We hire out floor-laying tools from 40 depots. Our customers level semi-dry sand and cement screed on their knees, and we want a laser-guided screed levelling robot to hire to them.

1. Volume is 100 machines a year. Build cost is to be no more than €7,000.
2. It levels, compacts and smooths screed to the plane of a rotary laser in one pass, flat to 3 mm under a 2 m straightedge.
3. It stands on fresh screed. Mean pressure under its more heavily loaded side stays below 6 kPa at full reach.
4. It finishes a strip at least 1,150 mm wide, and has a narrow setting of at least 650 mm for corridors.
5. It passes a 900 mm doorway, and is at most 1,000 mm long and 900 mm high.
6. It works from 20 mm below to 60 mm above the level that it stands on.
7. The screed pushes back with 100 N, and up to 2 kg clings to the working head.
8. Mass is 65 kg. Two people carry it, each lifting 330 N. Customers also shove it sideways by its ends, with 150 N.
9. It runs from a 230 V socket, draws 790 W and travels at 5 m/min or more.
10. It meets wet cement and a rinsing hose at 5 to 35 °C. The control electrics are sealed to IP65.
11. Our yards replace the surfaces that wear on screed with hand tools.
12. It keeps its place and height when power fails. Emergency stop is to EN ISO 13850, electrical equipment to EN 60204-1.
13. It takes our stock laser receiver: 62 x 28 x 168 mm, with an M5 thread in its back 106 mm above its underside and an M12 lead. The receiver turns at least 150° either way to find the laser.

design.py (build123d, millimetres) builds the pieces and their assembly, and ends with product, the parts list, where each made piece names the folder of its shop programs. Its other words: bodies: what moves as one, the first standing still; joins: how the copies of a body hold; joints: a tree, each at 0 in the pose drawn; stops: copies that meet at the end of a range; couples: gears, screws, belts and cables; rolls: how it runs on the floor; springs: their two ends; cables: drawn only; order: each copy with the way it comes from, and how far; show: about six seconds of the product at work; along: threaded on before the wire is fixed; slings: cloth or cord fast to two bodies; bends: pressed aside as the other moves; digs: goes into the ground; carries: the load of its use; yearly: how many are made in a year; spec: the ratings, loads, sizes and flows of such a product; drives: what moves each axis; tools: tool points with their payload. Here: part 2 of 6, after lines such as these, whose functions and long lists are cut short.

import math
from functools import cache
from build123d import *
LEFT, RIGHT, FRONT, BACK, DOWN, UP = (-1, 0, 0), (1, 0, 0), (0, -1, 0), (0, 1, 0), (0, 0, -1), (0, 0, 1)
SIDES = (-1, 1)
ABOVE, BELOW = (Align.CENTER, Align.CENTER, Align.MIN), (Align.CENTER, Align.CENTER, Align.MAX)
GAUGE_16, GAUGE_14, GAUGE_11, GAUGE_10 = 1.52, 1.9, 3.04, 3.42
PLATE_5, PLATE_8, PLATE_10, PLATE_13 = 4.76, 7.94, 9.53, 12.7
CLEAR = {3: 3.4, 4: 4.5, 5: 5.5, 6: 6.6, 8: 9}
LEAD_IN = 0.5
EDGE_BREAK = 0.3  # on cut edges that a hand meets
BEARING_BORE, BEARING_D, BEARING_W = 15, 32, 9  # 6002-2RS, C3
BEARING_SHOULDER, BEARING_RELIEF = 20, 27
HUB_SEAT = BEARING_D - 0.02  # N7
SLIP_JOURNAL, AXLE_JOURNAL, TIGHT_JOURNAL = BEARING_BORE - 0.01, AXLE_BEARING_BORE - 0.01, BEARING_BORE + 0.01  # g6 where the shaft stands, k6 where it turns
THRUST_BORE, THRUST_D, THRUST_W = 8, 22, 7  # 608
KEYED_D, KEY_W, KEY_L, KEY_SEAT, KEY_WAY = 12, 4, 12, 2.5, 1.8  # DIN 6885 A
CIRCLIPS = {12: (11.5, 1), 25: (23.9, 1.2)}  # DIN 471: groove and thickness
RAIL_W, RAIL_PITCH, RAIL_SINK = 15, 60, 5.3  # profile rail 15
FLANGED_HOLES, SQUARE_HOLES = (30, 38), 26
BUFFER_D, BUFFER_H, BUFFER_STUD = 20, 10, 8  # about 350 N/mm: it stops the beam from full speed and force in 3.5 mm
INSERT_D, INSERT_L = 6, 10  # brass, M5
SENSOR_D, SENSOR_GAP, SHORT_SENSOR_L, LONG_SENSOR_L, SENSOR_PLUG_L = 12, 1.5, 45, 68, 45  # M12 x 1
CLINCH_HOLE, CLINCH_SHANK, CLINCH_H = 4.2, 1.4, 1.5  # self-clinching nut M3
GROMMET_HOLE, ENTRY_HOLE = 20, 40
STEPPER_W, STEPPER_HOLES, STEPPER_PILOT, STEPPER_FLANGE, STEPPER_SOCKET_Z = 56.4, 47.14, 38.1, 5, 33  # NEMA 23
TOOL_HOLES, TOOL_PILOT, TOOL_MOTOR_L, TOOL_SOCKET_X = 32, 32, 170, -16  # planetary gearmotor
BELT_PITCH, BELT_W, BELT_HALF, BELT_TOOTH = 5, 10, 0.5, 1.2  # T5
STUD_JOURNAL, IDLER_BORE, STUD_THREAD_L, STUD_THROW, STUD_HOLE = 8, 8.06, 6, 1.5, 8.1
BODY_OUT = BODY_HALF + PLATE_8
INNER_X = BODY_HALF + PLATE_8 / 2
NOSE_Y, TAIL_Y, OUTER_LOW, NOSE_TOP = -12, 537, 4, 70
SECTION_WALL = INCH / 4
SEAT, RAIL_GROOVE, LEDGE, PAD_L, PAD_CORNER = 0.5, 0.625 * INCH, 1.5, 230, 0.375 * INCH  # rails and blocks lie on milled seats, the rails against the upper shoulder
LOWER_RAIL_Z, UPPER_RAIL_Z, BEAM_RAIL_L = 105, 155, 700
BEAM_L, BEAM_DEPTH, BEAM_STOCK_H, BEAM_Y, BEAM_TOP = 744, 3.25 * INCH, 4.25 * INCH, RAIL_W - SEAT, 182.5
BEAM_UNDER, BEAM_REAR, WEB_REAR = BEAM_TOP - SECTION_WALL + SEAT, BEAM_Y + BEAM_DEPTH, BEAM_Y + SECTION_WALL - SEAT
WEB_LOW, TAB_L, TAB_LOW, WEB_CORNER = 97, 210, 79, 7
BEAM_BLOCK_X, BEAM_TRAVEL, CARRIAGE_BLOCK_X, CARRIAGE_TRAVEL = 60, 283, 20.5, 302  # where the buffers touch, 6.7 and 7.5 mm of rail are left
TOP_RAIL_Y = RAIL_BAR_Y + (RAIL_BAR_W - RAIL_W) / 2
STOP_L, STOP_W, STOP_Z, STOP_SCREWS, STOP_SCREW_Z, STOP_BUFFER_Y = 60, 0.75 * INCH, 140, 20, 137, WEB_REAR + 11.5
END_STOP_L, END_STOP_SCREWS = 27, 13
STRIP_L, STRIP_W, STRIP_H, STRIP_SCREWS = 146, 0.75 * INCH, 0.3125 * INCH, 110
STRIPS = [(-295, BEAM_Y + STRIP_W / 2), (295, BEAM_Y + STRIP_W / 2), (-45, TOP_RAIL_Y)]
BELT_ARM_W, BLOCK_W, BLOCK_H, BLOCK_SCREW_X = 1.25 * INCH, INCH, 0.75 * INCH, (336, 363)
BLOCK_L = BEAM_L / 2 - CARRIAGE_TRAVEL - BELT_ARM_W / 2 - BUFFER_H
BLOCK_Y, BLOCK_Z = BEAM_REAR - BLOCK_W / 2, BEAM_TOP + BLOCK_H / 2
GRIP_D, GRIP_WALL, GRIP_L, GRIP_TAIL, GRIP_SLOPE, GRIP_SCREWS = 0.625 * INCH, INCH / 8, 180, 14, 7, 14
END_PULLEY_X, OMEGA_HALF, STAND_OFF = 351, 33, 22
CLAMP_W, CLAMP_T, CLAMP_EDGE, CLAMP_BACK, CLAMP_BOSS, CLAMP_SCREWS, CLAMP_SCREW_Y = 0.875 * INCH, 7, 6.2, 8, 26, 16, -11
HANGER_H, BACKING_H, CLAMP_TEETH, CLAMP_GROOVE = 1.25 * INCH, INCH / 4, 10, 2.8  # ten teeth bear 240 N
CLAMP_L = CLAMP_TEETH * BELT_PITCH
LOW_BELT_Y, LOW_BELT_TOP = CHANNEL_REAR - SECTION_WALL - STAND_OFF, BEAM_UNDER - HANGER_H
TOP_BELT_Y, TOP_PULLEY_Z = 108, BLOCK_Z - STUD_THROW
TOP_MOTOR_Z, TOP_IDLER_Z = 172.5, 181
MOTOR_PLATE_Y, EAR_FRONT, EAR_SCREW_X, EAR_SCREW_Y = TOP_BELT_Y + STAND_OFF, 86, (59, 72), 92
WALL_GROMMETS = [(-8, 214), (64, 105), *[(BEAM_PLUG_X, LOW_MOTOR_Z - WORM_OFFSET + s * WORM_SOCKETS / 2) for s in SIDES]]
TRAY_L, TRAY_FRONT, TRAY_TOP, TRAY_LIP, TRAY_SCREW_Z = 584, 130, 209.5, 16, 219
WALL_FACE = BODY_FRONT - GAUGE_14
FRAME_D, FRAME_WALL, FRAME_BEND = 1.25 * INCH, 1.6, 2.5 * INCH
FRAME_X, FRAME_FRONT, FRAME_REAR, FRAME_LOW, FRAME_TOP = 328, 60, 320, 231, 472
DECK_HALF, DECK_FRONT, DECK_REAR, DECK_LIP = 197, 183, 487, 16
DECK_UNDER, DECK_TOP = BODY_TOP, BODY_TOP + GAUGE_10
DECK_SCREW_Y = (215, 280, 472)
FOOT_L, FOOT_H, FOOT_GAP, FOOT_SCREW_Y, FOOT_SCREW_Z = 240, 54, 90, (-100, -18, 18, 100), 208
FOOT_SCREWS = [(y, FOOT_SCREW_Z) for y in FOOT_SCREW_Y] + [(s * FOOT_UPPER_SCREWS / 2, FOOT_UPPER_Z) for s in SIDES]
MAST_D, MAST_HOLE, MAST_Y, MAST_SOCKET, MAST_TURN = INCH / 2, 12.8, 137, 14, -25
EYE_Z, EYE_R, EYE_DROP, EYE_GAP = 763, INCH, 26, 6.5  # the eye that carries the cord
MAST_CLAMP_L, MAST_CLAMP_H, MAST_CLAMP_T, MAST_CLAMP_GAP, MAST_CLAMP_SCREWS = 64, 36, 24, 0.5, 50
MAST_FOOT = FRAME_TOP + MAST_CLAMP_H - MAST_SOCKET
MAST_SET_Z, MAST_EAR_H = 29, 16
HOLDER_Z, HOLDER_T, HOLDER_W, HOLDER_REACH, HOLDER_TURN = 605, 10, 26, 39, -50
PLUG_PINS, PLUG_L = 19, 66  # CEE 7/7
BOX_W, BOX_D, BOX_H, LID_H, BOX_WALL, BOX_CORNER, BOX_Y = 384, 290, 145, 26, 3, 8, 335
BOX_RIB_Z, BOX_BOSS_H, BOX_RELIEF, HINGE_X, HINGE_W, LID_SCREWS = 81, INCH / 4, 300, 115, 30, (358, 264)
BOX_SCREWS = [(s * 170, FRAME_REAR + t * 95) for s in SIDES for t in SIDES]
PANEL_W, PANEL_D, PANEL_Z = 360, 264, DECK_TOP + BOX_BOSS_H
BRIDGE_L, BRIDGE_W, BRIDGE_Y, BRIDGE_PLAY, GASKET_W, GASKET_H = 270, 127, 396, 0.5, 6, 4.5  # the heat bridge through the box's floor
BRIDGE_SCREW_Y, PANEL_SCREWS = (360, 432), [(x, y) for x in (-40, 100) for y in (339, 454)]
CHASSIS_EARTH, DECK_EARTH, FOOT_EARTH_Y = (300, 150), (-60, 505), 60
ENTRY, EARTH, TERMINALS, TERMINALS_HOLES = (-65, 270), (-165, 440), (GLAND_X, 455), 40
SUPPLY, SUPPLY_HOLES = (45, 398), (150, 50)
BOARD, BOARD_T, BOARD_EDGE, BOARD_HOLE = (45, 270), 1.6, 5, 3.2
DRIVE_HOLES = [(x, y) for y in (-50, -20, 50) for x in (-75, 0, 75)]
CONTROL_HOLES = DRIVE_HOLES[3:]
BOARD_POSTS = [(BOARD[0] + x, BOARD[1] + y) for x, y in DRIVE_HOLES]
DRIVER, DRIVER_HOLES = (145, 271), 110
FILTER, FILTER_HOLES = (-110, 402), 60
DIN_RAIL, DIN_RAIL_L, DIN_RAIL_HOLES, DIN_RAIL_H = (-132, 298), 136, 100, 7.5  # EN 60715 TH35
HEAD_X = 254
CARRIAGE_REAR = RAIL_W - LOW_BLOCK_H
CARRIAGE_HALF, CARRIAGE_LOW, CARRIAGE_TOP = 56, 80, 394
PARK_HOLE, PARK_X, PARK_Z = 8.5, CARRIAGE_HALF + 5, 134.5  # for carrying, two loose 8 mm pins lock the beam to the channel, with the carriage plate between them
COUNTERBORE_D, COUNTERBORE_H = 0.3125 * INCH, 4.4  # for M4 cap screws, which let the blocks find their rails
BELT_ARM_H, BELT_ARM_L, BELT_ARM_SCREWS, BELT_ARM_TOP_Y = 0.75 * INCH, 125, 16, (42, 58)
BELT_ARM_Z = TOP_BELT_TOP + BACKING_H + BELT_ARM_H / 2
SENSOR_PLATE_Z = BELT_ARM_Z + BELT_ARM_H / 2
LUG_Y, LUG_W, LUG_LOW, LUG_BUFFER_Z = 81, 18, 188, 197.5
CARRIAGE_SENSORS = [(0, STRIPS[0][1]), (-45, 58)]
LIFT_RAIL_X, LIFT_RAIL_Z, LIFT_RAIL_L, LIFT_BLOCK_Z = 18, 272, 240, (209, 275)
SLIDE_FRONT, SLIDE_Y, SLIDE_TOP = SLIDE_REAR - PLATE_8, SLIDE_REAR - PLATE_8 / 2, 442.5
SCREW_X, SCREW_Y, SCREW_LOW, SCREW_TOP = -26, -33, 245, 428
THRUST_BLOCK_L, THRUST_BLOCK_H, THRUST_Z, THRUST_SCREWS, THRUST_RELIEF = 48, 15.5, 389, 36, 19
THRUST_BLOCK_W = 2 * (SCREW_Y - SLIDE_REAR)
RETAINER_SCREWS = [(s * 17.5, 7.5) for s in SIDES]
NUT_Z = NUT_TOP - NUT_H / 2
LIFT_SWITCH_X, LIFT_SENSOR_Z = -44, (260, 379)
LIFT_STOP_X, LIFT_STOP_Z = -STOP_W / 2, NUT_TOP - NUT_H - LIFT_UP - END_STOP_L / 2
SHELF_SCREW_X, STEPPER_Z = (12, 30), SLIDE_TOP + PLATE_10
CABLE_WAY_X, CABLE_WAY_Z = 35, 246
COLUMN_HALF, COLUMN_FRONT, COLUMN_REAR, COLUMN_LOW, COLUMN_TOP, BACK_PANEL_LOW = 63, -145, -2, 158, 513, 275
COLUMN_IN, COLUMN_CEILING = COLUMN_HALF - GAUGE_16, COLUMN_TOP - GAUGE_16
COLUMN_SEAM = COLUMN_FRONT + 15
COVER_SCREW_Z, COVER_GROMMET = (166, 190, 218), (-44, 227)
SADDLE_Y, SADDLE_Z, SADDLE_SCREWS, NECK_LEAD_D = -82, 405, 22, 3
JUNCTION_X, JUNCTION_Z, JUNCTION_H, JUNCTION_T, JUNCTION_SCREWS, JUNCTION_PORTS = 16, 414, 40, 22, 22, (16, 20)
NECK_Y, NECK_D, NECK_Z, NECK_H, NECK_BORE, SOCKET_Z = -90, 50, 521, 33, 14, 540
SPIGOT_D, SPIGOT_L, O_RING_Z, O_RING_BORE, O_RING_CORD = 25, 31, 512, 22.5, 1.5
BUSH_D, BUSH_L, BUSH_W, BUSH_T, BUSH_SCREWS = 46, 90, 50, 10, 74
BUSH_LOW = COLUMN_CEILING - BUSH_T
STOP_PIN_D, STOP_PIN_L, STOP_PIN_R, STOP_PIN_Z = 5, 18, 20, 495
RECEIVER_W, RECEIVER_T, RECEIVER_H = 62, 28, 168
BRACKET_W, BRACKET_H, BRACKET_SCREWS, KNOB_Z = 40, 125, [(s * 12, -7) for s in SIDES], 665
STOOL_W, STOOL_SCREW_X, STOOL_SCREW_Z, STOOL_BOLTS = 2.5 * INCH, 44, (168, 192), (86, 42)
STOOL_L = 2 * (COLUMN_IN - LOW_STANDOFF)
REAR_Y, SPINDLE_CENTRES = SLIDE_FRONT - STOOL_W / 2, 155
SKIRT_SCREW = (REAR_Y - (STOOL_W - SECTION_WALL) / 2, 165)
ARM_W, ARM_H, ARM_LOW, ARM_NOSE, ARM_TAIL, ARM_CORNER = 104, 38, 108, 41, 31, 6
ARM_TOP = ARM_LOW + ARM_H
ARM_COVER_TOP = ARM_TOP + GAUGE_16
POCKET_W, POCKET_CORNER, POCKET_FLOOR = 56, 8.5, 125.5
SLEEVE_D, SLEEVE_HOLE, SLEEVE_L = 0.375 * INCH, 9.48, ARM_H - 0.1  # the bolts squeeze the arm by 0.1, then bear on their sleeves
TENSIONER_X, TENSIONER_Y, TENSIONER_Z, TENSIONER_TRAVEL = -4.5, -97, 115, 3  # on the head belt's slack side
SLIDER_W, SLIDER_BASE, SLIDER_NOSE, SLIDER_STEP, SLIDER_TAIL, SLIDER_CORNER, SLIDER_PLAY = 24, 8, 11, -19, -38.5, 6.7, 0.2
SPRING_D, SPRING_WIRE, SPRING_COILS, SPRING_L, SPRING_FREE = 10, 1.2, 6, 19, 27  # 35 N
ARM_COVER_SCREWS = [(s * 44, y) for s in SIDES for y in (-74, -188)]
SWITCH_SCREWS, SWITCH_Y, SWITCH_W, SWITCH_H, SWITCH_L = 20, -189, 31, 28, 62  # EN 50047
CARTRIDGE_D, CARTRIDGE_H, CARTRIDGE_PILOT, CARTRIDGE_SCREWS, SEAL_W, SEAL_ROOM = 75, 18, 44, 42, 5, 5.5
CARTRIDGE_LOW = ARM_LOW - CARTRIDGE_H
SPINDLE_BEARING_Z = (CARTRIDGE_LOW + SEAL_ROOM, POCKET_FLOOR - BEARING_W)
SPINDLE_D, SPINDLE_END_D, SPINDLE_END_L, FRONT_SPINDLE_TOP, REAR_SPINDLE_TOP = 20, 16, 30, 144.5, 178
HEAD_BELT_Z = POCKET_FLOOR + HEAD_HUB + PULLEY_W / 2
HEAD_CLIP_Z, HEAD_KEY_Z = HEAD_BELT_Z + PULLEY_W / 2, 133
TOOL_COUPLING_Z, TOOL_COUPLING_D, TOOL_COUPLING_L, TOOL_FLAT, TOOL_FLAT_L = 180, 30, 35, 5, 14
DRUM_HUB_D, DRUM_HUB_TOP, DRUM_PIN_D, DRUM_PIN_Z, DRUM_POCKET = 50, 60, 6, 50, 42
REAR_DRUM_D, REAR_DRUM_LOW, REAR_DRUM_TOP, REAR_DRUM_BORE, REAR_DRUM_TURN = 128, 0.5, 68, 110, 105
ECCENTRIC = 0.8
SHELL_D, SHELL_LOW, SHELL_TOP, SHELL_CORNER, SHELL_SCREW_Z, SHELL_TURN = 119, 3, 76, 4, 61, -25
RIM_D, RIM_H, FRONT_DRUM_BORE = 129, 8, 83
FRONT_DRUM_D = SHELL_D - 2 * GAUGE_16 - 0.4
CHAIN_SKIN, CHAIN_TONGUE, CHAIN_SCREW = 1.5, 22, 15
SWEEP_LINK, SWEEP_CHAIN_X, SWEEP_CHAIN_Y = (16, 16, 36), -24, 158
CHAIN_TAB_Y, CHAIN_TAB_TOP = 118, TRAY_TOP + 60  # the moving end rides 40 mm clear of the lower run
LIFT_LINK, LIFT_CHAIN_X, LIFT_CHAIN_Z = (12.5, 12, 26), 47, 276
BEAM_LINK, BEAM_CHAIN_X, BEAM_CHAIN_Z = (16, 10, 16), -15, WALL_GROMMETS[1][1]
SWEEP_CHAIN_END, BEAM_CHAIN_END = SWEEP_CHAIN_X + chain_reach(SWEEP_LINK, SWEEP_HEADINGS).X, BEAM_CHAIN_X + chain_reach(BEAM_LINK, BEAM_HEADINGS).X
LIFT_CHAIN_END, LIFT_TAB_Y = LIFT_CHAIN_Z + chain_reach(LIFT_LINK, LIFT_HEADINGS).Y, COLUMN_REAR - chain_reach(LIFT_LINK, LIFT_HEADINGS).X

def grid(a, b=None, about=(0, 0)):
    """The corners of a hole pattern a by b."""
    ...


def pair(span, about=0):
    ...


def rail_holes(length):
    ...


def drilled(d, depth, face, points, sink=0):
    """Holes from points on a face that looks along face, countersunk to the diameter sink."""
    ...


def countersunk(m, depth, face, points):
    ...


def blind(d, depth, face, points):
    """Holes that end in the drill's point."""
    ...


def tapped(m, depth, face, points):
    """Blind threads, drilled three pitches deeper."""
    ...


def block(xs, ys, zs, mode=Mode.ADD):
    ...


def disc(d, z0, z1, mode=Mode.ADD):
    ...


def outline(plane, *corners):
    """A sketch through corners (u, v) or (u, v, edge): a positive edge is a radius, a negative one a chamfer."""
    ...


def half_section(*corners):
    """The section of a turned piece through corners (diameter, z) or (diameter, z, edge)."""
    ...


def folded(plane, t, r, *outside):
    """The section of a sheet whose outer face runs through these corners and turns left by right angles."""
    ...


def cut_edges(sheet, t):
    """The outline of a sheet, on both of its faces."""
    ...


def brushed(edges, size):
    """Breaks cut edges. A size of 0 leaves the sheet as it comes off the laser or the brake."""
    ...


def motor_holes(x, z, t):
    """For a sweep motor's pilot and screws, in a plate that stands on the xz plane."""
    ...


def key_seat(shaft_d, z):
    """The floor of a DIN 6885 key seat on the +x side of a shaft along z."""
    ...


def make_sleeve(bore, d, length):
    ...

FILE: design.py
def make_beam():
    """An angle with its outer corner on the x axis: y runs down the web, z back along the flange."""
    wall, web, tab, rails, end = SECTION_WALL, BEAM_TOP - WEB_LOW, BEAM_TOP - TAB_LOW, BEAM_RAIL_L / 2, BEAM_L / 2
    half = [(end, 0), (end, wall + 0.5), (rails, wall + 0.5, WEB_CORNER), (rails, web), (TAB_L / 2, web, WEB_CORNER), (TAB_L / 2, tab, 2)]
    with BuildPart() as beam:
        extrude(outline(Plane.XY, *half, *[(-c[0], *c[1:]) for c in half[::-1]]), wall, dir=UP)
        block(pair(BEAM_L), (0, wall), (0, BEAM_DEPTH))
        for rail in (LOWER_RAIL_Z, UPPER_RAIL_Z):
            shoulder = BEAM_TOP - rail - RAIL_W / 2
            block(pair(BEAM_L), (shoulder, shoulder + RAIL_GROOVE), (0, SEAT), Mode.SUBTRACT)
        with BuildSketch(Plane.XY.offset(wall - SEAT)):  # one cut squares web and flange for the four blocks
            with Locations((0, wall - SEAT)):
                RectangleRounded(PAD_L, 2 * BEAM_STOCK_H, PAD_CORNER, align=(Align.CENTER, Align.MIN))
        extrude(amount=BEAM_DEPTH, mode=Mode.SUBTRACT)
        drilled(4, wall, DOWN, [(x, BEAM_TOP - z, 0) for z in (LOWER_RAIL_Z, UPPER_RAIL_Z) for x in rail_holes(BEAM_RAIL_L)])
        countersunk(5, wall, DOWN, [(x, BEAM_TOP - STOP_SCREW_Z, 0) for x in pair(STOP_SCREWS)])
        drilled(PARK_HOLE, wall, DOWN, [(s * PARK_X, BEAM_TOP - PARK_Z, 0) for s in SIDES])
        for s in SIDES:
            drilled(CLEAR[5], wall, DOWN, [(x, y, 0) for x, y in grid(*FLANGED_HOLES, (s * BEAM_BLOCK_X, BEAM_TOP - LOWER_RAIL_Z))])
            drilled(CLEAR[5], wall, FRONT, [(x, 0, z) for x, z in grid(*FLANGED_HOLES, (s * BEAM_BLOCK_X, TOP_RAIL_Y - BEAM_Y))])
            drilled(5, wall, FRONT, [(s * x, 0, BLOCK_Y - BEAM_Y) for x in BLOCK_SCREW_X])
            drilled(CLEAR[4], wall, FRONT, [(s * x, 0, EAR_SCREW_Y - BEAM_Y) for x in EAR_SCREW_X] + [(s * CLAMP_SCREWS / 2, 0, LOW_BELT_Y + CLAMP_SCREW_Y - BEAM_Y)])
        drilled(4, wall, FRONT, [(u, 0, y - BEAM_Y) for x, y in STRIPS for u in pair(STRIP_SCREWS, x)])
    return beam.part


def make_stop_block():
    """Carries a buffer at each end."""
    with BuildPart() as stop:
        block(pair(STOP_L), (0, STOP_W), pair(STOP_W))
        tapped(5, 12, FRONT, [(x, 0, STOP_SCREW_Z - STOP_Z) for x in pair(STOP_SCREWS)])
        for s in SIDES:
            tapped(6, BUFFER_STUD + 1.5, (s, 0, 0), [(s * STOP_L / 2, STOP_BUFFER_Y - WEB_REAR, 0)])
    return stop.part


def end_stop_holes():
    return [(x, STOP_SCREW_Z - STOP_Z, STOP_W) for x in pair(END_STOP_SCREWS)]


def make_end_stop():
    with BuildPart() as stop:
        Box(END_STOP_L, STOP_W, STOP_W, align=ABOVE)
        countersunk(5, STOP_W, UP, end_stop_holes())
    return stop.part


def make_clamp_bar(height):
    """The belt's back lies against its underside, z = 0."""
    with BuildPart() as bar:
        block(pair(CLAMP_L), (CLAMP_EDGE - CLAMP_W, CLAMP_EDGE), (0, height))
        drilled(CLEAR[4], height, UP, [(x, CLAMP_SCREW_Y, height) for x in pair(CLAMP_SCREWS)])
    return bar.part


def make_belt_hanger():
    return make_clamp_bar(HANGER_H)


def make_belt_backing():
    return make_clamp_bar(BACKING_H)


def make_belt_clamp():
    """Takes ten teeth of a T5 belt, whose back lies on z = 0."""
    heel = -BELT_W / 2 - 0.3
    half = [(CLAMP_L / 2, CLAMP_EDGE), (CLAMP_L / 2, -CLAMP_BACK), (CLAMP_BOSS / 2, -CLAMP_BACK, 7), (CLAMP_BOSS / 2, CLAMP_EDGE - CLAMP_W)]
    with BuildPart() as clamp:
        extrude(outline(Plane.XY, *half, *[(-c[0], *c[1:]) for c in half[::-1]]), CLAMP_T, dir=DOWN)
        block(pair(CLAMP_L), (heel, CLAMP_EDGE), (-2 * BELT_HALF, 0), Mode.SUBTRACT)
        with BuildSketch():
            with Locations((0, heel + BELT_W)):
                with GridLocations(BELT_PITCH, 1, CLAMP_TEETH, 1):
                    SlotCenterToCenter(2 * BELT_W, CLAMP_GROOVE, rotation=90)
        extrude(amount=-2 * BELT_HALF - BELT_TOOTH - 0.1, mode=Mode.SUBTRACT)
        drilled(4, CLAMP_T, UP, [(x, CLAMP_SCREW_Y, 0) for x in pair(CLAMP_SCREWS)])
    return clamp.part


def make_pulley_block():
    """The origin is the middle of the outer end."""
    with BuildPart() as pulley_block:
        block((-BLOCK_L, 0), pair(BLOCK_W), pair(BLOCK_H))
        drilled(STUD_HOLE, BLOCK_W, BACK, [(END_PULLEY_X - BEAM_L / 2, BLOCK_W / 2, 0)])
        countersunk(5, BLOCK_H, UP, [(x - BEAM_L / 2, 0, BLOCK_H / 2) for x in BLOCK_SCREW_X])
        tapped(5, 10.5, RIGHT, [(0, y, 0) for y in pair(GRIP_SCREWS)])
    return pulley_block.part


def make_grip():
    slope = math.radians(GRIP_SLOPE)
    with BuildPart() as grip:
        with BuildSketch(Plane.XZ.offset(-GRIP_TAIL)):
            Circle(GRIP_D / 2)
            Circle(GRIP_D / 2 - GRIP_WALL, mode=Mode.SUBTRACT)
        extrude(amount=GRIP_L)
        drilled(CLEAR[5], GRIP_D, RIGHT, [(GRIP_D / 2, u * math.cos(slope), -u * math.sin(slope)) for u in pair(GRIP_SCREWS)])
    return grip.part


def make_switch_strip():
    with BuildPart() as strip:
        Box(STRIP_L, STRIP_W, STRIP_H)
        countersunk(4, STRIP_H, UP, [(x, 0, STRIP_H / 2) for x in pair(STRIP_SCREWS)])
    return strip.part


def make_motor_plate():
    """Hangs by two ears under the beam's flange. The origin is on the motor's axis, in the front face."""
    t, top, low, half, ear_in, ear_out = PLATE_5, BEAM_UNDER - TOP_MOTOR_Z, -34, 43, 51, 80
    chain = BEAM_CHAIN_Z - TOP_MOTOR_Z
    with BuildPart() as plate:
        extrude(outline(Plane.XZ, (-ear_in, low), (ear_in + 2, low, 4), (ear_in + 2, chain - 8, 3), (ear_out, chain - 8, 3), (ear_out, -12),
                       (half, -12), (half, 33, 5), (-half, 33, 5), (-half, -12), (-ear_in, -12)), t, dir=BACK)
        for x in (-ear_out, ear_in):
            extrude(folded(Plane.YZ.offset(x), t, 6, (t, low), (t, top), (EAR_FRONT - MOTOR_PLATE_Y, top)), ear_out - ear_in, dir=RIGHT)
        motor_holes(0, 0, t)
        drilled(6, t, FRONT, [(s * OMEGA_HALF, 0, TOP_IDLER_Z - TOP_MOTOR_Z) for s in SIDES])
        drilled(3, t, FRONT, [(BEAM_CHAIN_END + CHAIN_SCREW, 0, z) for z in pair(BEAM_LINK[2] / 2, chain)])
        drilled(4, t, UP, [(s * x, EAR_SCREW_Y - MOTOR_PLATE_Y, top) for s in SIDES for x in EAR_SCREW_X])
    return plate.part


def make_tray(edge=EDGE_BREAK):
    t, notch = GAUGE_14, pair(36, WALL_GROMMETS[0][0])
    with BuildPart() as tray:
        extrude(folded(Plane.YZ, t, 2, (TRAY_FRONT, -t), (WALL_FACE, -t), (WALL_FACE, TRAY_LIP)), TRAY_L / 2, both=True)
        fillet(tray.edges().filter_by(Axis.Y).group_by(Axis.Z)[-1], 6)
        fillet(tray.edges().filter_by(Axis.Z).group_by(Axis.Y)[0], 4)
        block(notch, (WALL_FACE - 8, WALL_FACE), (-t, TRAY_LIP), Mode.SUBTRACT)  # the cables come through here
        brushed(cut_edges(tray, t), edge)
        drilled(CLEAR[4], t, BACK, [(s * INNER_X, WALL_FACE, TRAY_SCREW_Z - TRAY_TOP) for s in SIDES])
        drilled(CLINCH_HOLE, t, UP, [(SWEEP_CHAIN_X + CHAIN_SCREW, y, 0) for y in pair(SWEEP_LINK[2] / 2, SWEEP_CHAIN_Y)])
    return tray.part


# ---------------------------------------------------------------- carriage and lift

def make_carriage_plate():
    t, way = PLATE_10, CABLE_WAY_X - 1
    with BuildPart() as plate:
        extrude(outline(Plane.XZ, (-CARRIAGE_HALF, CARRIAGE_LOW, 6), (CARRIAGE_HALF, CARRIAGE_LOW, 6), (CARRIAGE_HALF, 190, 6), (way, 205, 6),
                        (way, CARRIAGE_TOP, 4), (-CARRIAGE_HALF, CARRIAGE_TOP, 4)), t, dir=BACK)
        block_holes = [(x, 0, z) for rail in (LOWER_RAIL_Z, UPPER_RAIL_Z) for x, z in grid(2 * CARRIAGE_BLOCK_X, SQUARE_HOLES, (0, rail))]
        drilled(CLEAR[4], t, FRONT, block_holes)
        drilled(COUNTERBORE_D, COUNTERBORE_H, FRONT, block_holes)
        countersunk(5, t, FRONT, [(x, 0, BELT_ARM_Z) for x in pair(BELT_ARM_SCREWS)])
        drilled(4, t, FRONT, [(LIFT_RAIL_X, 0, LIFT_RAIL_Z + z) for z in rail_holes(LIFT_RAIL_L)])
        drilled(CLEAR[5], t, FRONT, [(x, 0, NUT_Z) for x in pair(THRUST_SCREWS, SCREW_X)])
    return plate.part


def make_belt_arm():
    """The origin is the middle of the end that stands on the carriage plate."""
    top = BELT_ARM_H / 2
    with BuildPart() as arm:
        block(pair(BELT_ARM_W), (0, BELT_ARM_L), pair(BELT_ARM_H))
        tapped(5, 13, FRONT, [(x, 0, 0) for x in pair(BELT_ARM_SCREWS)])
        tapped(5, 11, UP, [(0, y - CARRIAGE_REAR, top) for y in BELT_ARM_TOP_Y])
        block(pair(BELT_ARM_W), pair(LUG_W, LUG_Y - CARRIAGE_REAR), (LUG_LOW - BELT_ARM_Z, -top))  # carries both buffers
        for s in SIDES:
            tapped(6, BUFFER_STUD + 1.5, (s, 0, 0), [(s * BELT_ARM_W / 2, LUG_Y - CARRIAGE_REAR, LUG_BUFFER_Z - BELT_ARM_Z)])
        drilled(SENSOR_D, BELT_ARM_H, UP, [(0, CARRIAGE_SENSORS[0][1] - CARRIAGE_REAR, top)])
        drilled(CLEAR[4], BELT_ARM_H, UP, [(x, TOP_BELT_Y + CLAMP_SCREW_Y - CARRIAGE_REAR, top) for x in pair(CLAMP_SCREWS)])
    return arm.part


def make_sensor_plate():
    """Carries an inductive switch, the lift chain's fixed end on a bent tab, and the sweep chain's moving end on a cranked one."""
    t, (left, right), (near, far) = GAUGE_11, pair(LIFT_LINK[2] + 2, LIFT_CHAIN_X), pair(SWEEP_LINK[2] + 4, SWEEP_CHAIN_Y)
    chain, rise, (inner, outer) = SWEEP_CHAIN_END + CHAIN_SCREW - HEAD_X, CHAIN_TAB_TOP - SENSOR_PLATE_Z, (-16, 24)
    with BuildPart() as plate:
        extrude(outline(Plane.XY, (-60, 10, 5), (right, 10, 5), (right, 62), (outer, 62, 3), (outer, 105), (inner, 105), (inner, 76, 5), (-60, 76, 5)), t, dir=UP)
        extrude(folded(Plane.YZ.offset(left), t, 4, (56, 0), (LIFT_TAB_Y, 0), (LIFT_TAB_Y, LIFT_CHAIN_Z - SENSOR_PLATE_Z)), right - left, dir=RIGHT)
        extrude(folded(Plane.YZ.offset(inner), t, 4, (100, 0), (CHAIN_TAB_Y, 0), (CHAIN_TAB_Y, rise / 2)), outer - inner, dir=RIGHT)
        extrude(folded(Plane.YZ.offset(inner), t, 4, (near, rise), (CHAIN_TAB_Y - t, rise), (CHAIN_TAB_Y - t, rise / 2)), outer - inner, dir=RIGHT)
        extrude(outline(Plane.XY.offset(rise), (0, near - 13), (chain + 9, near - 13, 8), (chain + 9, far, 3), (chain - 23, far, 3), (chain - 23, near, 1.5), (0, near)), t, dir=DOWN)
        drilled(SENSOR_D + 0.5, t, UP, [(x, y, t) for x, y in CARRIAGE_SENSORS])
        drilled(CLEAR[5], t, UP, [(0, y, t) for y in BELT_ARM_TOP_Y])
        drilled(CLEAR[4], t, UP, [(x, TOP_BELT_Y + CLAMP_SCREW_Y, t) for x in pair(CLAMP_SCREWS)])
        drilled(3, t, UP, [(chain, y, rise) for y in pair(SWEEP_LINK[2] / 2, SWEEP_CHAIN_Y)])
        drilled(3, t, BACK, [(x, LIFT_TAB_Y, LIFT_CHAIN_Z - CHAIN_SCREW - SENSOR_PLATE_Z) for x in pair(LIFT_LINK[2] / 2, LIFT_CHAIN_X)])
    return plate.part


def make_slide_plate():
    """It fills the welded column only low down, where the column's sides are free to spring."""
    t, foot, upper, (low, high) = PLATE_8, ARM_W / 2 - 2, COLUMN_IN - 1.5, pair(14, CABLE_WAY_Z + 1)
    with BuildPart() as plate:
        extrude(outline(Plane.XZ, (-foot, ARM_LOW, 4), (foot, ARM_LOW, 4), (foot, COLUMN_LOW), (COLUMN_IN, COLUMN_LOW), (COLUMN_IN, low, 2), (CABLE_WAY_X, low, 5),
                        (CABLE_WAY_X, high, 5), (upper, high, 2), (upper, SLIDE_TOP, -3), (-upper, SLIDE_TOP, -3), (-upper, high), (-COLUMN_IN, low),
                        (-COLUMN_IN, COLUMN_LOW), (-foot, COLUMN_LOW)), t, dir=BACK)
        countersunk(4, t, FRONT, [(x, 0, z) for mid in LIFT_BLOCK_Z for x, z in grid(SQUARE_HOLES, about=(LIFT_RAIL_X, mid))])
        drilled(CLEAR[6], t, FRONT, [(s * STOOL_SCREW_X, 0, z) for s in SIDES for z in STOOL_SCREW_Z])
        drilled(CLEAR[5], t, FRONT, [(x, 0, THRUST_Z + THRUST_BLOCK_H / 2) for x in pair(THRUST_SCREWS, SCREW_X)])
        drilled(5, t, FRONT, [(LIFT_STOP_X + v, 0, LIFT_STOP_Z + u) for u, v, _ in end_stop_holes()])
        drilled(CLEAR[3], t, FRONT, [(x, 0, JUNCTION_Z) for x in pair(JUNCTION_SCREWS, JUNCTION_X)])
        drilled(SENSOR_D, t, FRONT, [(LIFT_SWITCH_X, 0, z) for z in LIFT_SENSOR_Z])
        tapped(4, 12, UP, [(x, t / 2, SLIDE_TOP) for x in SHELF_SCREW_X])
        for s in SIDES:
            tapped(4, 8, (s, 0, 0), [(s * COLUMN_IN, t / 2, z) for z in COVER_SCREW_Z])
    return plate.part


def make_thrust_block():
    with BuildPart() as thrust:
        with BuildSketch():
            RectangleRounded(THRUST_BLOCK_L, THRUST_BLOCK_W, 1)
        extrude(amount=THRUST_BLOCK_H)
        drilled(THRUST_D, 2 * THRUST_W, DOWN, [(0, 0, 0)], THRUST_D + 2 * LEAD_IN)
        drilled(THRUST_RELIEF, THRUST_BLOCK_H, DOWN, [(0, 0, 0)])
        tapped(5, 10, FRONT, [(x, -THRUST_BLOCK_W / 2, THRUST_BLOCK_H / 2) for x in pair(THRUST_SCREWS)])
        tapped(3, 6.5, DOWN, [(x, y, 0) for x, y in RETAINER_SCREWS])
    return thrust.part


def make_bearing_retainer():
    with BuildPart() as retainer:
        with BuildSketch():
            RectangleRounded(THRUST_BLOCK_L, THRUST_BLOCK_W, 2)
            Circle(THRUST_RELIEF / 2, mode=Mode.SUBTRACT)
        extrude(amount=GAUGE_11)
        countersunk(3, GAUGE_11, DOWN, [(x, y, 0) for x, y in RETAINER_SCREWS])
    return retainer.part


def make_motor_shelf():
    """The origin is on the lift screw's axis."""
    end = SHELF_SCREW_X[1] - SCREW_X + 8
    with BuildPart() as shelf:
        extrude(outline(Plane.XY, (-30, -29, 3), (end, -29, 3), (end, -6, 3), (30, 28.5, 3), (-30, 28.5, 3)), PLATE_10, dir=UP)
        drilled(STEPPER_PILOT + 0.1, PLATE_10, UP, [(0, 0, PLATE_10)], STEPPER_PILOT + 0.1 + 2 * LEAD_IN)
        drilled(4, PLATE_10, UP, [(x, y, PLATE_10) for x, y in grid(STEPPER_HOLES)])
        drilled(CLEAR[4], PLATE_10, UP, [(x - SCREW_X, SLIDE_Y - SCREW_Y, PLATE_10) for x in SHELF_SCREW_X])
    return shelf.part


# ---------------------------------------------------------------- column and receiver mount

def column_edges(sheet):
    """The cut edges of the column's shell that lie in no weld: round its opening below, and its outer corners."""
    def free(p):
        outside = min(COLUMN_HALF - abs(p.X), p.Y - COLUMN_FRONT, COLUMN_REAR - p.Y) < GAUGE_16 - 0.1
        seam = BACK_PANEL_LOW + 1 < p.Z < COLUMN_CEILING and p.X > 1 - COLUMN_HALF
        return not seam and (outside or p.Z < COLUMN_CEILING)

    return [edge for edge in cut_edges(sheet, GAUGE_16) if free(edge @ 0.5)]


def make_column_cover(edge=EDGE_BREAK):
    """Left side and front. Cover, back and cap are TIG welded and polished to one shell."""
    t = GAUGE_16
    with BuildPart() as cover:
        extrude(folded(Plane.XY.offset(COLUMN_LOW), t, 2, (-COLUMN_HALF, COLUMN_REAR), (-COLUMN_HALF, COLUMN_FRONT), (COLUMN_HALF, COLUMN_FRONT), (COLUMN_HALF, COLUMN_SEAM)),
                COLUMN_TOP - COLUMN_LOW, dir=UP)
        brushed(column_edges(cover), edge)
        drilled(CLEAR[4], t, LEFT, [(-COLUMN_HALF, SLIDE_Y, z) for z in COVER_SCREW_Z])
        drilled(CLEAR[3], t, LEFT, [(-COLUMN_HALF, y, SADDLE_Z) for y in pair(SADDLE_SCREWS, SADDLE_Y)] + [(-COLUMN_HALF, *SKIRT_SCREW)])
        drilled(GROMMET_HOLE, t, FRONT, [(COVER_GROMMET[0], COLUMN_FRONT, COVER_GROMMET[1])])
    return cover.part


def make_column_back(edge=EDGE_BREAK):
    """Right side and back panel, which is open below for the carriage."""
    t = GAUGE_16
    with BuildPart() as back:
        extrude(folded(Plane.XY.offset(COLUMN_LOW), t, 2, (COLUMN_HALF, COLUMN_SEAM), (COLUMN_HALF, COLUMN_REAR), (-COLUMN_IN, COLUMN_REAR)), COLUMN_TOP - COLUMN_LOW, dir=UP)
        block(pair(2 * COLUMN_HALF), (COLUMN_REAR - 5, COLUMN_REAR), (COLUMN_LOW, BACK_PANEL_LOW), Mode.SUBTRACT)
        brushed(column_edges(back), edge)
        drilled(CLEAR[4], t, RIGHT, [(COLUMN_HALF, SLIDE_Y, z) for z in COVER_SCREW_Z])
        drilled(CLEAR[3], t, RIGHT, [(COLUMN_HALF, *SKIRT_SCREW)])
        drilled(CLINCH_HOLE, t, BACK, [(x, COLUMN_REAR, LIFT_CHAIN_END - CHAIN_SCREW) for x in pair(LIFT_LINK[2] / 2, LIFT_CHAIN_X)])
    return back.part


def make_column_cap():
    """The origin is on the neck's axis."""
    t, front, rear = GAUGE_16, COLUMN_FRONT + GAUGE_16 - NECK_Y, COLUMN_REAR - GAUGE_16 - NECK_Y
    with BuildPart() as cap:
        with BuildSketch():
            with Locations((0, (front + rear) / 2)):
                RectangleRounded(2 * COLUMN_IN, rear - front, 2.2)
        extrude(amount=t)
        drilled(BUSH_D + 0.4, t, DOWN, [(0, 0, 0)])
        drilled(CLEAR[5], t, DOWN, [(x, 0, 0) for x in pair(BUSH_SCREWS)])
    return cap.part


def make_neck_bush():
    top = NECK_Z - BUSH_LOW - 0.1
    with BuildPart() as bush:
        with BuildSketch():
            RectangleRounded(BUSH_L, BUSH_W, 10)
        extrude(amount=BUSH_T)
        disc(BUSH_D, 0, top)
        drilled(SPIGOT_D, top, UP, [(0, 0, top)], SPIGOT_D + 2)
        drilled(5, BUSH_T, UP, [(x, 0, BUSH_T) for x in pair(BUSH_SCREWS)])
        blind(STOP_PIN_D, BUSH_T - 0.3, DOWN, [(0, STOP_PIN_R, 0)])
    return bush.part


def make_neck():
    """Swivels in the bush, where an O-ring seals and brakes it. z = 0 is its shoulder."""
    spigot, ring, clip, (groove, clip_t) = SPIGOT_D - 0.1, O_RING_Z - NECK_Z, BUSH_LOW - NECK_Z - 0.1, CIRCLIPS[SPIGOT_D]
    with BuildPart() as neck:
        revolve(half_section((0, -SPIGOT_L), (spigot, -SPIGOT_L, -1), (spigot, clip - clip_t - 0.1), (groove, clip - clip_t - 0.1), (groove, clip), (spigot, clip),
                             (spigot, ring - 1), (O_RING_BORE, ring - 1), (O_RING_BORE, ring + 1), (spigot, ring + 1), (spigot, 0), (NECK_D, 0, -LEAD_IN),
                             (NECK_D, NECK_H, -1), (0, NECK_H)), Axis.Z)
        blind(NECK_BORE, SPIGOT_L + SOCKET_Z - NECK_Z + 7, DOWN, [(0, 0, -SPIGOT_L)])
        drilled(SENSOR_D, NECK_D / 2, RIGHT, [(NECK_D / 2, 0, SOCKET_Z - NECK_Z)])
        drilled(STOP_PIN_D, SPIGOT_D / 2, FRONT, [(0, -SPIGOT_D / 2, STOP_PIN_Z - NECK_Z)])
        tapped(3, 6, UP, [(x, y, NECK_H) for x, y in BRACKET_SCREWS])
    return neck.part


def make_receiver_bracket():
    t, back = PLATE_5, RECEIVER_T / 2 + PLATE_5
    with BuildPart() as bracket:
        extrude(folded(Plane.YZ, t, 5, (-RECEIVER_T / 2, 0), (back, 0), (back, BRACKET_H)), BRACKET_W / 2, both=True)
        fillet(bracket.edges().filter_by(Axis.Y).group_by(Axis.Z)[-1], 4)
        countersunk(3, t, UP, [(x, y, t) for x, y in BRACKET_SCREWS])
        drilled(CLEAR[5], t, BACK, [(0, back, KNOB_Z - NECK_Z - NECK_H)])
    return bracket.part


# ---------------------------------------------------------------- head

def make_motor_stool():
    """A length of square tube; the origin is on the rear spindle's axis, in the middle of the tube."""
    half, wall = STOOL_W / 2, SECTION_WALL
    with BuildPart() as stool:
        Box(STOOL_L, STOOL_W, STOOL_W)
        Box(STOOL_L, STOOL_W - 2 * wall, STOOL_W - 2 * wall, mode=Mode.SUBTRACT)
        drilled(TOOL_PILOT + 0.1, wall, UP, [(0, 0, half)], TOOL_PILOT + 0.1 + 2 * LEAD_IN)
        drilled(CLEAR[5], wall, UP, [(x, y, half) for x, y in grid(TOOL_HOLES)])
        drilled(10, wall, DOWN, [(x, y, -half) for x, y in grid(TOOL_HOLES)])  # the driver reaches the motor's screws through these
        drilled(KEYED_D + 4, wall, DOWN, [(0, 0, -half)])
        drilled(6, wall, DOWN, [(x, y, -half) for x, y in grid(*STOOL_BOLTS)])
        drilled(6, wall, BACK, [(s * STOOL_SCREW_X, half, z - ARM_COVER_TOP - half) for s in SIDES for z in STOOL_SCREW_Z])
        for s in SIDES:
            tapped(3, 7, (s, 0, 0), [(s * STOOL_L / 2, SKIRT_SCREW[0] - REAR_Y, SKIRT_SCREW[1] - ARM_COVER_TOP - half)])
    return stool.part


def arm_plan():
    """The arm's outline, with the rear spindle at the origin."""
    nose, half = -SPINDLE_CENTRES - ARM_NOSE, ARM_W / 2
    return outline(Plane.XY, (-half, nose, ARM_CORNER), (half, nose, ARM_CORNER), (half, ARM_TAIL, 2), (-half, ARM_TAIL, 2))


def slider_plan(travel=0, play=0, origin=(0, 0, 0)):
    """The outline of the tensioner's slider about its idler; with travel and play, that of its pocket."""
    tail, nose, half = SLIDER_TAIL - travel, SLIDER_NOSE + travel, (SLIDER_W + play) / 2
    return outline(Plane(origin), *[(x, y, SLIDER_CORNER) for x, y in ((tail, -half), (nose, -half), (nose, half), (tail, half))])


def make_head_arm():
    floor = POCKET_FLOOR - ARM_LOW
    with BuildPart() as arm:
        extrude(arm_plan(), ARM_H, dir=UP)
        with BuildSketch(Plane.XY.offset(floor)):  # room for the belt
            with Locations((0, -SPINDLE_CENTRES / 2)):
                RectangleRounded(POCKET_W, SPINDLE_CENTRES + POCKET_W, POCKET_CORNER)
        extrude(amount=ARM_H, mode=Mode.SUBTRACT)
        extrude(slider_plan(TENSIONER_TRAVEL, SLIDER_PLAY, (TENSIONER_X, TENSIONER_Y, TENSIONER_Z - ARM_LOW)), ARM_H, dir=UP, mode=Mode.SUBTRACT)
        for spindle in (0, -SPINDLE_CENTRES):
            drilled(CARTRIDGE_PILOT, floor, DOWN, [(0, spindle, 0)])
            blind(INSERT_D, INSERT_L + 3, DOWN, [(x, y, 0) for x, y in grid(CARTRIDGE_SCREWS, about=(0, spindle))])
        drilled(SLEEVE_HOLE, ARM_H, DOWN, [(x, y, 0) for x, y in grid(*STOOL_BOLTS)])
        tapped(4, 12, UP, [(x, y, ARM_H) for x, y in ARM_COVER_SCREWS] + [(x, SWITCH_Y, ARM_H) for x in pair(SWITCH_SCREWS)])
    return arm.part


def make_arm_sleeve():
    return make_sleeve(CLEAR[6], SLEEVE_D, SLEEVE_L)


def make_tensioner_slider():
    """Runs in the arm's pocket, under the cover. The spring pushes it at the belt's height."""
    top = ARM_TOP - TENSIONER_Z - SLIDER_PLAY
    with BuildPart() as slider:
        extrude(slider_plan(), top, dir=UP)
        block((SLIDER_STEP, SLIDER_NOSE), pair(SLIDER_W), (SLIDER_BASE, top), Mode.SUBTRACT)
        drilled(6, SLIDER_BASE, DOWN, [(0, 0, 0)])
        drilled(SPRING_D + 0.5, SPRING_L - TENSIONER_TRAVEL, LEFT, [(SLIDER_TAIL, 0, HEAD_BELT_Z - TENSIONER_Z)])
    return slider.part

def make_tensioner_spring():
    return make_sleeve(SPRING_D - 2 * SPRING_WIRE, SPRING_D, SPRING_L)


def make_arm_cover(edge=EDGE_BREAK):
    t = GAUGE_16
    with BuildPart() as cover:
        extrude(arm_plan(), t, dir=UP)
        brushed(cover.edges().group_by(Axis.Z)[-1], edge)
        drilled(KEYED_D + 2, t, DOWN, [(0, 0, 0)])
        drilled(CLEAR[6], t, DOWN, [(x, y, 0) for x, y in grid(*STOOL_BOLTS)])
        drilled(CLEAR[4], t, DOWN, [(x, y, 0) for x, y in ARM_COVER_SCREWS] + [(x, SWITCH_Y, 0) for x in pair(SWITCH_SCREWS)])
    return cover.part


def make_cartridge():
    """Holds a spindle's two bearings and its seal. z = 0 is the face that bears on the arm."""
    top, seat, pilot = POCKET_FLOOR - ARM_LOW, SEAL_ROOM + BEARING_W - CARTRIDGE_H, CARTRIDGE_PILOT - 0.1
    with BuildPart() as cartridge:
        revolve(half_section((HUB_SEAT, -CARTRIDGE_H, -LEAD_IN), (CARTRIDGE_D, -CARTRIDGE_H, -1.5), (CARTRIDGE_D, 0), (pilot, 0), (pilot, top, -1), (HUB_SEAT, top, -LEAD_IN),
                             (HUB_SEAT, top - BEARING_W), (BEARING_RELIEF, top - BEARING_W), (BEARING_RELIEF, seat), (HUB_SEAT, seat)), Axis.Z)
        countersunk(5, CARTRIDGE_H, DOWN, [(x, y, -CARTRIDGE_H) for x, y in grid(CARTRIDGE_SCREWS)])
    return cartridge.part


def make_bearing_spacer():
    """Between a spindle's inner rings; it backs the lower one while the spindle is pressed in."""
    return make_sleeve(BEARING_BORE + 0.2, BEARING_SHOULDER, SPINDLE_BEARING_Z[1] - SPINDLE_BEARING_Z[0] - BEARING_W)


def make_spindle(top):
    """z is the height above the floor."""
    low, end, shoulder, (groove, clip_t) = DRUM_HUB_TOP - SPINDLE_END_L, SPINDLE_END_D - 0.04, CARTRIDGE_LOW + SEAL_ROOM, CIRCLIPS[KEYED_D]
    with BuildPart() as spindle:
        revolve(half_section((0, low), (end, low, -1), (end, DRUM_HUB_TOP), (SPINDLE_D, DRUM_HUB_TOP), (SPINDLE_D, shoulder, -0.8), (TIGHT_JOURNAL, shoulder),
                             (TIGHT_JOURNAL, POCKET_FLOOR - 0.5, -LEAD_IN), (KEYED_D, POCKET_FLOOR - 0.5), (KEYED_D, HEAD_CLIP_Z), (groove, HEAD_CLIP_Z),
                             (groove, HEAD_CLIP_Z + clip_t + 0.1), (KEYED_D, HEAD_CLIP_Z + clip_t + 0.1), (KEYED_D, top, -LEAD_IN), (0, top)), Axis.Z)
        extrude(key_seat(KEYED_D, HEAD_KEY_Z), KEY_W, mode=Mode.SUBTRACT)
        drilled(DRUM_PIN_D, SPINDLE_D, RIGHT, [(SPINDLE_D / 2, 0, DRUM_PIN_Z)])
    return spindle.part


def make_front_spindle():
    return make_spindle(FRONT_SPINDLE_TOP)


def make_rear_spindle():
    with BuildPart() as spindle:
        add(make_spindle(REAR_SPINDLE_TOP))
        block(pair(KEYED_D), (-KEYED_D, -TOOL_FLAT), (REAR_SPINDLE_TOP - TOOL_FLAT_L, REAR_SPINDLE_TOP), Mode.SUBTRACT)  # flat for the coupling's screw
    return spindle.part


def drum_bore(x):
    drilled(SPINDLE_END_D, SPINDLE_END_L + 1, UP, [(x, 0, DRUM_HUB_TOP)], SPINDLE_END_D + 2 * LEAD_IN)


def make_rear_drum():
    """The pressure plate. Its bore lies off centre, so that it kneads the screed as it turns."""
    floor = REAR_DRUM_TOP - DRUM_POCKET
    with BuildPart() as drum:
        revolve(half_section((0, REAR_DRUM_LOW), (REAR_DRUM_D, REAR_DRUM_LOW, 4), (REAR_DRUM_D, REAR_DRUM_TOP, 2), (REAR_DRUM_BORE, REAR_DRUM_TOP), (REAR_DRUM_BORE, floor),
                             (DRUM_HUB_D, floor), (DRUM_HUB_D, DRUM_HUB_TOP), (0, DRUM_HUB_TOP)), Axis.Z)
        drum_bore(ECCENTRIC)
        drilled(DRUM_PIN_D, REAR_DRUM_D, RIGHT, [(REAR_DRUM_D / 2, 0, DRUM_PIN_Z)])  # the pin is driven in through the wall
    return drum.part


def make_front_drum():
    low, top = SHELL_LOW + GAUGE_16, SHELL_TOP + RIM_H
    floor, wall = top - DRUM_POCKET, (FRONT_DRUM_D - FRONT_DRUM_BORE) / 2 + 1
    with BuildPart() as drum:
        revolve(half_section((0, low), (FRONT_DRUM_D, low, SHELL_CORNER + 1), (FRONT_DRUM_D, SHELL_TOP + 0.4), (RIM_D, SHELL_TOP + 0.4, 2), (RIM_D, top, 4), (FRONT_DRUM_BORE, top),
                             (FRONT_DRUM_BORE, floor), (DRUM_HUB_D, floor), (DRUM_HUB_D, DRUM_HUB_TOP), (0, DRUM_HUB_TOP)), Axis.Z)
        drum_bore(0)
        drilled(DRUM_PIN_D, FRONT_DRUM_D, RIGHT, [(FRONT_DRUM_D / 2, 0, DRUM_PIN_Z)])
        for way in shell_screw_ways(45):
            drilled(8, wall, way, [way * FRONT_DRUM_D / 2 + Vector(0, 0, SHELL_SCREW_Z)])
    return drum.part


def shell_screw_ways(turn):
    return [Vector(RIGHT).rotate(Axis.Z, turn + 90 * k) for k in range(4)]


def make_front_shell():
    """The trowelling plate, a spun cup that is changed when worn."""
    t = GAUGE_16
    with BuildPart() as shell:
        revolve(folded(Plane.XZ, t, SHELL_CORNER, (0, 0), (SHELL_D / 2, 0), (SHELL_D / 2, SHELL_TOP - SHELL_LOW)), Axis.Z)
        for way in shell_screw_ways(0):
            drilled(CLEAR[8], 2 * t, way, [way * SHELL_D / 2 + Vector(0, 0, SHELL_SCREW_Z - SHELL_LOW)])
    return shell.part


# ---------------------------------------------------------------- frame, deck and electrics

def frame_corners():
    half = [(BODY_OUT + GAUGE_11, FRAME_REAR, FRAME_LOW), (FRAME_X, FRAME_REAR, FRAME_LOW), (FRAME_X, FRAME_REAR, FRAME_TOP), (FRAME_X, FRAME_FRONT, FRAME_TOP)]
    return half + [(-x, y, z) for x, y, z in half[::-1]]


def make_carrying_frame():
    with BuildPart() as frame:
        with BuildLine() as path:
            FilletPolyline(*frame_corners(), radius=FRAME_BEND)
        with BuildSketch(Plane(origin=frame_corners()[0], z_dir=RIGHT)):
            Circle(FRAME_D / 2)
            Circle(FRAME_D / 2 - FRAME_WALL, mode=Mode.SUBTRACT)
        sweep(path=path.wire())
    return frame.part


def make_frame_foot():
    """Welded to the tube's end; its two flanges carry the deck. The origin is on the top edge of the face that lies on the side plate."""
    t = GAUGE_11
    with BuildPart() as foot:
        extrude(folded(Plane.XZ, t, 4, (DECK_HALF - BODY_OUT, 0), (0, 0), (0, -FOOT_H)), FOOT_L / 2, both=True)
        block((0, DECK_HALF), pair(FOOT_GAP), (0, -12), Mode.SUBTRACT)
        block((0, t), pair(FOOT_GAP - 12), (0, -12))
        drilled(8, t, LEFT, [(0, 0, FRAME_LOW - DECK_UNDER)])  # vents the tube
        drilled(CLEAR[6], t, LEFT, [(0, y, z - DECK_UNDER) for y, z in FOOT_SCREWS])
        drilled(4, t, LEFT, [(0, FOOT_EARTH_Y, FOOT_SCREW_Z - DECK_UNDER)])  # earth point, masked from the powder
        drilled(CLEAR[5] + 0.5, t, UP, [(x - BODY_OUT, y - FRAME_REAR, 0) for x, y in BOX_SCREWS if x > 0])
    return foot.part


def make_deck(edge=EDGE_BREAK):
    """Bare aluminium on the side plates' edges, to which it leads the control box's heat."""
    t = GAUGE_10
    with BuildPart() as deck:
        extrude(folded(Plane.YZ, t, 4, (DECK_REAR, 0), (DECK_FRONT, 0), (DECK_FRONT, -DECK_LIP)), DECK_HALF, both=True)
        fillet(deck.edges().filter_by(Axis.Z).group_by(Axis.Y)[-1], 8)
        block(pair(2 * BODY_OUT), (DECK_REAR, TAIL_Y + GAUGE_14), (-t, 0))
        brushed(cut_edges(deck, t), edge)
        drilled(CLEAR[5] + 0.5, t, UP, [(x, y, 0) for x, y in BOX_SCREWS])
        countersunk(4, t, UP, [(s * INNER_X, y, 0) for s in SIDES for y in DECK_SCREW_Y])
        drilled(CLEAR[4], t, UP, [(s * INNER_X, y, 0) for s in SIDES for y in BRIDGE_SCREW_Y])
        drilled(4, t, UP, [(*DECK_EARTH, 0)])
        drilled(ENTRY_HOLE, t, UP, [(*ENTRY, 0)])
    return deck.part


def bridge_plan(grow=0):
    with BuildSketch() as sketch:
        RectangleRounded(BRIDGE_L + 2 * grow, BRIDGE_W + 2 * grow, 6 + grow)
    return sketch.sketch


def make_heat_bridge():
    """Lies in heat paste between the electronics plate and the deck."""
    t = BOX_BOSS_H
    with BuildPart() as bridge:
        extrude(bridge_plan(), t)
        countersunk(4, t, UP, [(s * INNER_X, y - BRIDGE_Y, t) for s in SIDES for y in BRIDGE_SCREW_Y])
        drilled(4, t, UP, [(x, y - BRIDGE_Y, t) for x, y in PANEL_SCREWS])
    return bridge.part


def make_mast_clamp():
    """One half of the clamp round the frame's tube, which runs along y through the origin."""
    half, neck = MAST_CLAMP_L / 2, 14
    with BuildPart() as clamp:
        extrude(outline(Plane.XZ, (-half, MAST_CLAMP_GAP), (half, MAST_CLAMP_GAP), (half, MAST_EAR_H, 2), (neck, MAST_EAR_H, 6.7), (neck - 3, MAST_CLAMP_H, 4),
                        (3 - neck, MAST_CLAMP_H, 4), (-neck, MAST_EAR_H, 6.7), (-half, MAST_EAR_H, 2)), MAST_CLAMP_T / 2, both=True)
        Cylinder(FRAME_D / 2, MAST_CLAMP_T, rotation=(90, 0, 0), mode=Mode.SUBTRACT)
        drilled(CLEAR[5], MAST_EAR_H, UP, [(MAST_CLAMP_SCREWS / 2, 0, MAST_EAR_H)])
        drilled(5, MAST_EAR_H, UP, [(-MAST_CLAMP_SCREWS / 2, 0, MAST_EAR_H)])
        blind(MAST_HOLE, MAST_SOCKET, UP, [(0, 0, MAST_CLAMP_H)])
        drilled(4, MAST_CLAMP_T / 2, FRONT, [(0, -MAST_CLAMP_T / 2, MAST_SET_Z)])
    return clamp.part


def make_cord_mast():
    """The plug passes through its eye; the cord can't leave by the gap."""
    height = EYE_Z - MAST_FOOT
    floor = height - EYE_DROP - EYE_R
    with BuildPart() as mast:
        with BuildLine(Plane.YZ) as path:
            Line((0, 0), (0, height))
            CenterArc((EYE_R, height), EYE_R, 180, -180)
            FilletPolyline((2 * EYE_R, height), (2 * EYE_R, floor), (MAST_D / 2 + EYE_GAP, floor), radius=EYE_R)
        with BuildSketch():
            Circle(MAST_D / 2)
        sweep(path=path.wire())
    return mast.part


def make_plug_holder():
    """Parks the mains plug by its pins, clear of the screed."""
    with BuildPart() as holder:
        with BuildSketch():
            SlotCenterPoint((0, (HOLDER_REACH + PLUG_PINS / 2) / 2), (0, 0), HOLDER_W)
        extrude(amount=HOLDER_T)
        drilled(MAST_HOLE, HOLDER_T, DOWN, [(0, 0, 0)])
        drilled(5.2, HOLDER_T, DOWN, [(0, y, 0) for y in pair(PLUG_PINS, HOLDER_REACH)])
        drilled(4, HOLDER_W / 2, FRONT, [(0, -HOLDER_W / 2, HOLDER_T / 2)])
    return holder.part


def make_electronics_plate():
    t = PLATE_5
    with BuildPart() as plate:
        with BuildSketch() as plan:
            with Locations((0, BOX_Y)):
                Rectangle(PANEL_W, PANEL_D)
            chamfer(plan.vertices(), 18)
        extrude(amount=t)
        drilled(ENTRY_HOLE + 8, t, DOWN, [(*ENTRY, 0)])
        drilled(CLEAR[5], t, DOWN, [(x, y, 0) for x, y in BOX_SCREWS])
        countersunk(4, t, DOWN, [(x, y, 0) for x, y in grid(*SUPPLY_HOLES, SUPPLY)])
        drilled(CLEAR[4], t, DOWN, [(x, y, 0) for x, y in PANEL_SCREWS])
        drilled(3, t, DOWN, [(x, y, 0) for x, y in BOARD_POSTS])
        drilled(4, t, DOWN, [(x, v, 0) for (x, y), span in ((DRIVER, DRIVER_HOLES), (FILTER, FILTER_HOLES), (DIN_RAIL, DIN_RAIL_HOLES)) for v in pair(span, y)])
        drilled(4, t, DOWN, [(*EARTH, 0)] + [(x, TERMINALS[1], 0) for x in pair(TERMINALS_HOLES, TERMINALS[0])])
    return plate.part


def make_board(holes):
    (left, front), (right, rear) = holes[0], holes[-1]
    with BuildPart() as board:
        block((left - BOARD_EDGE, right + BOARD_EDGE), (front - BOARD_EDGE, rear + BOARD_EDGE), (0, BOARD_T))
        drilled(BOARD_HOLE, BOARD_T, DOWN, [(x, y, 0) for x, y in holes])
    return board.part


def make_drive_board():
    return make_board(DRIVE_HOLES)


def make_control_board():
    """Stacks on the drive board and leaves its motor sockets free."""
    return make_board(CONTROL_HOLES)
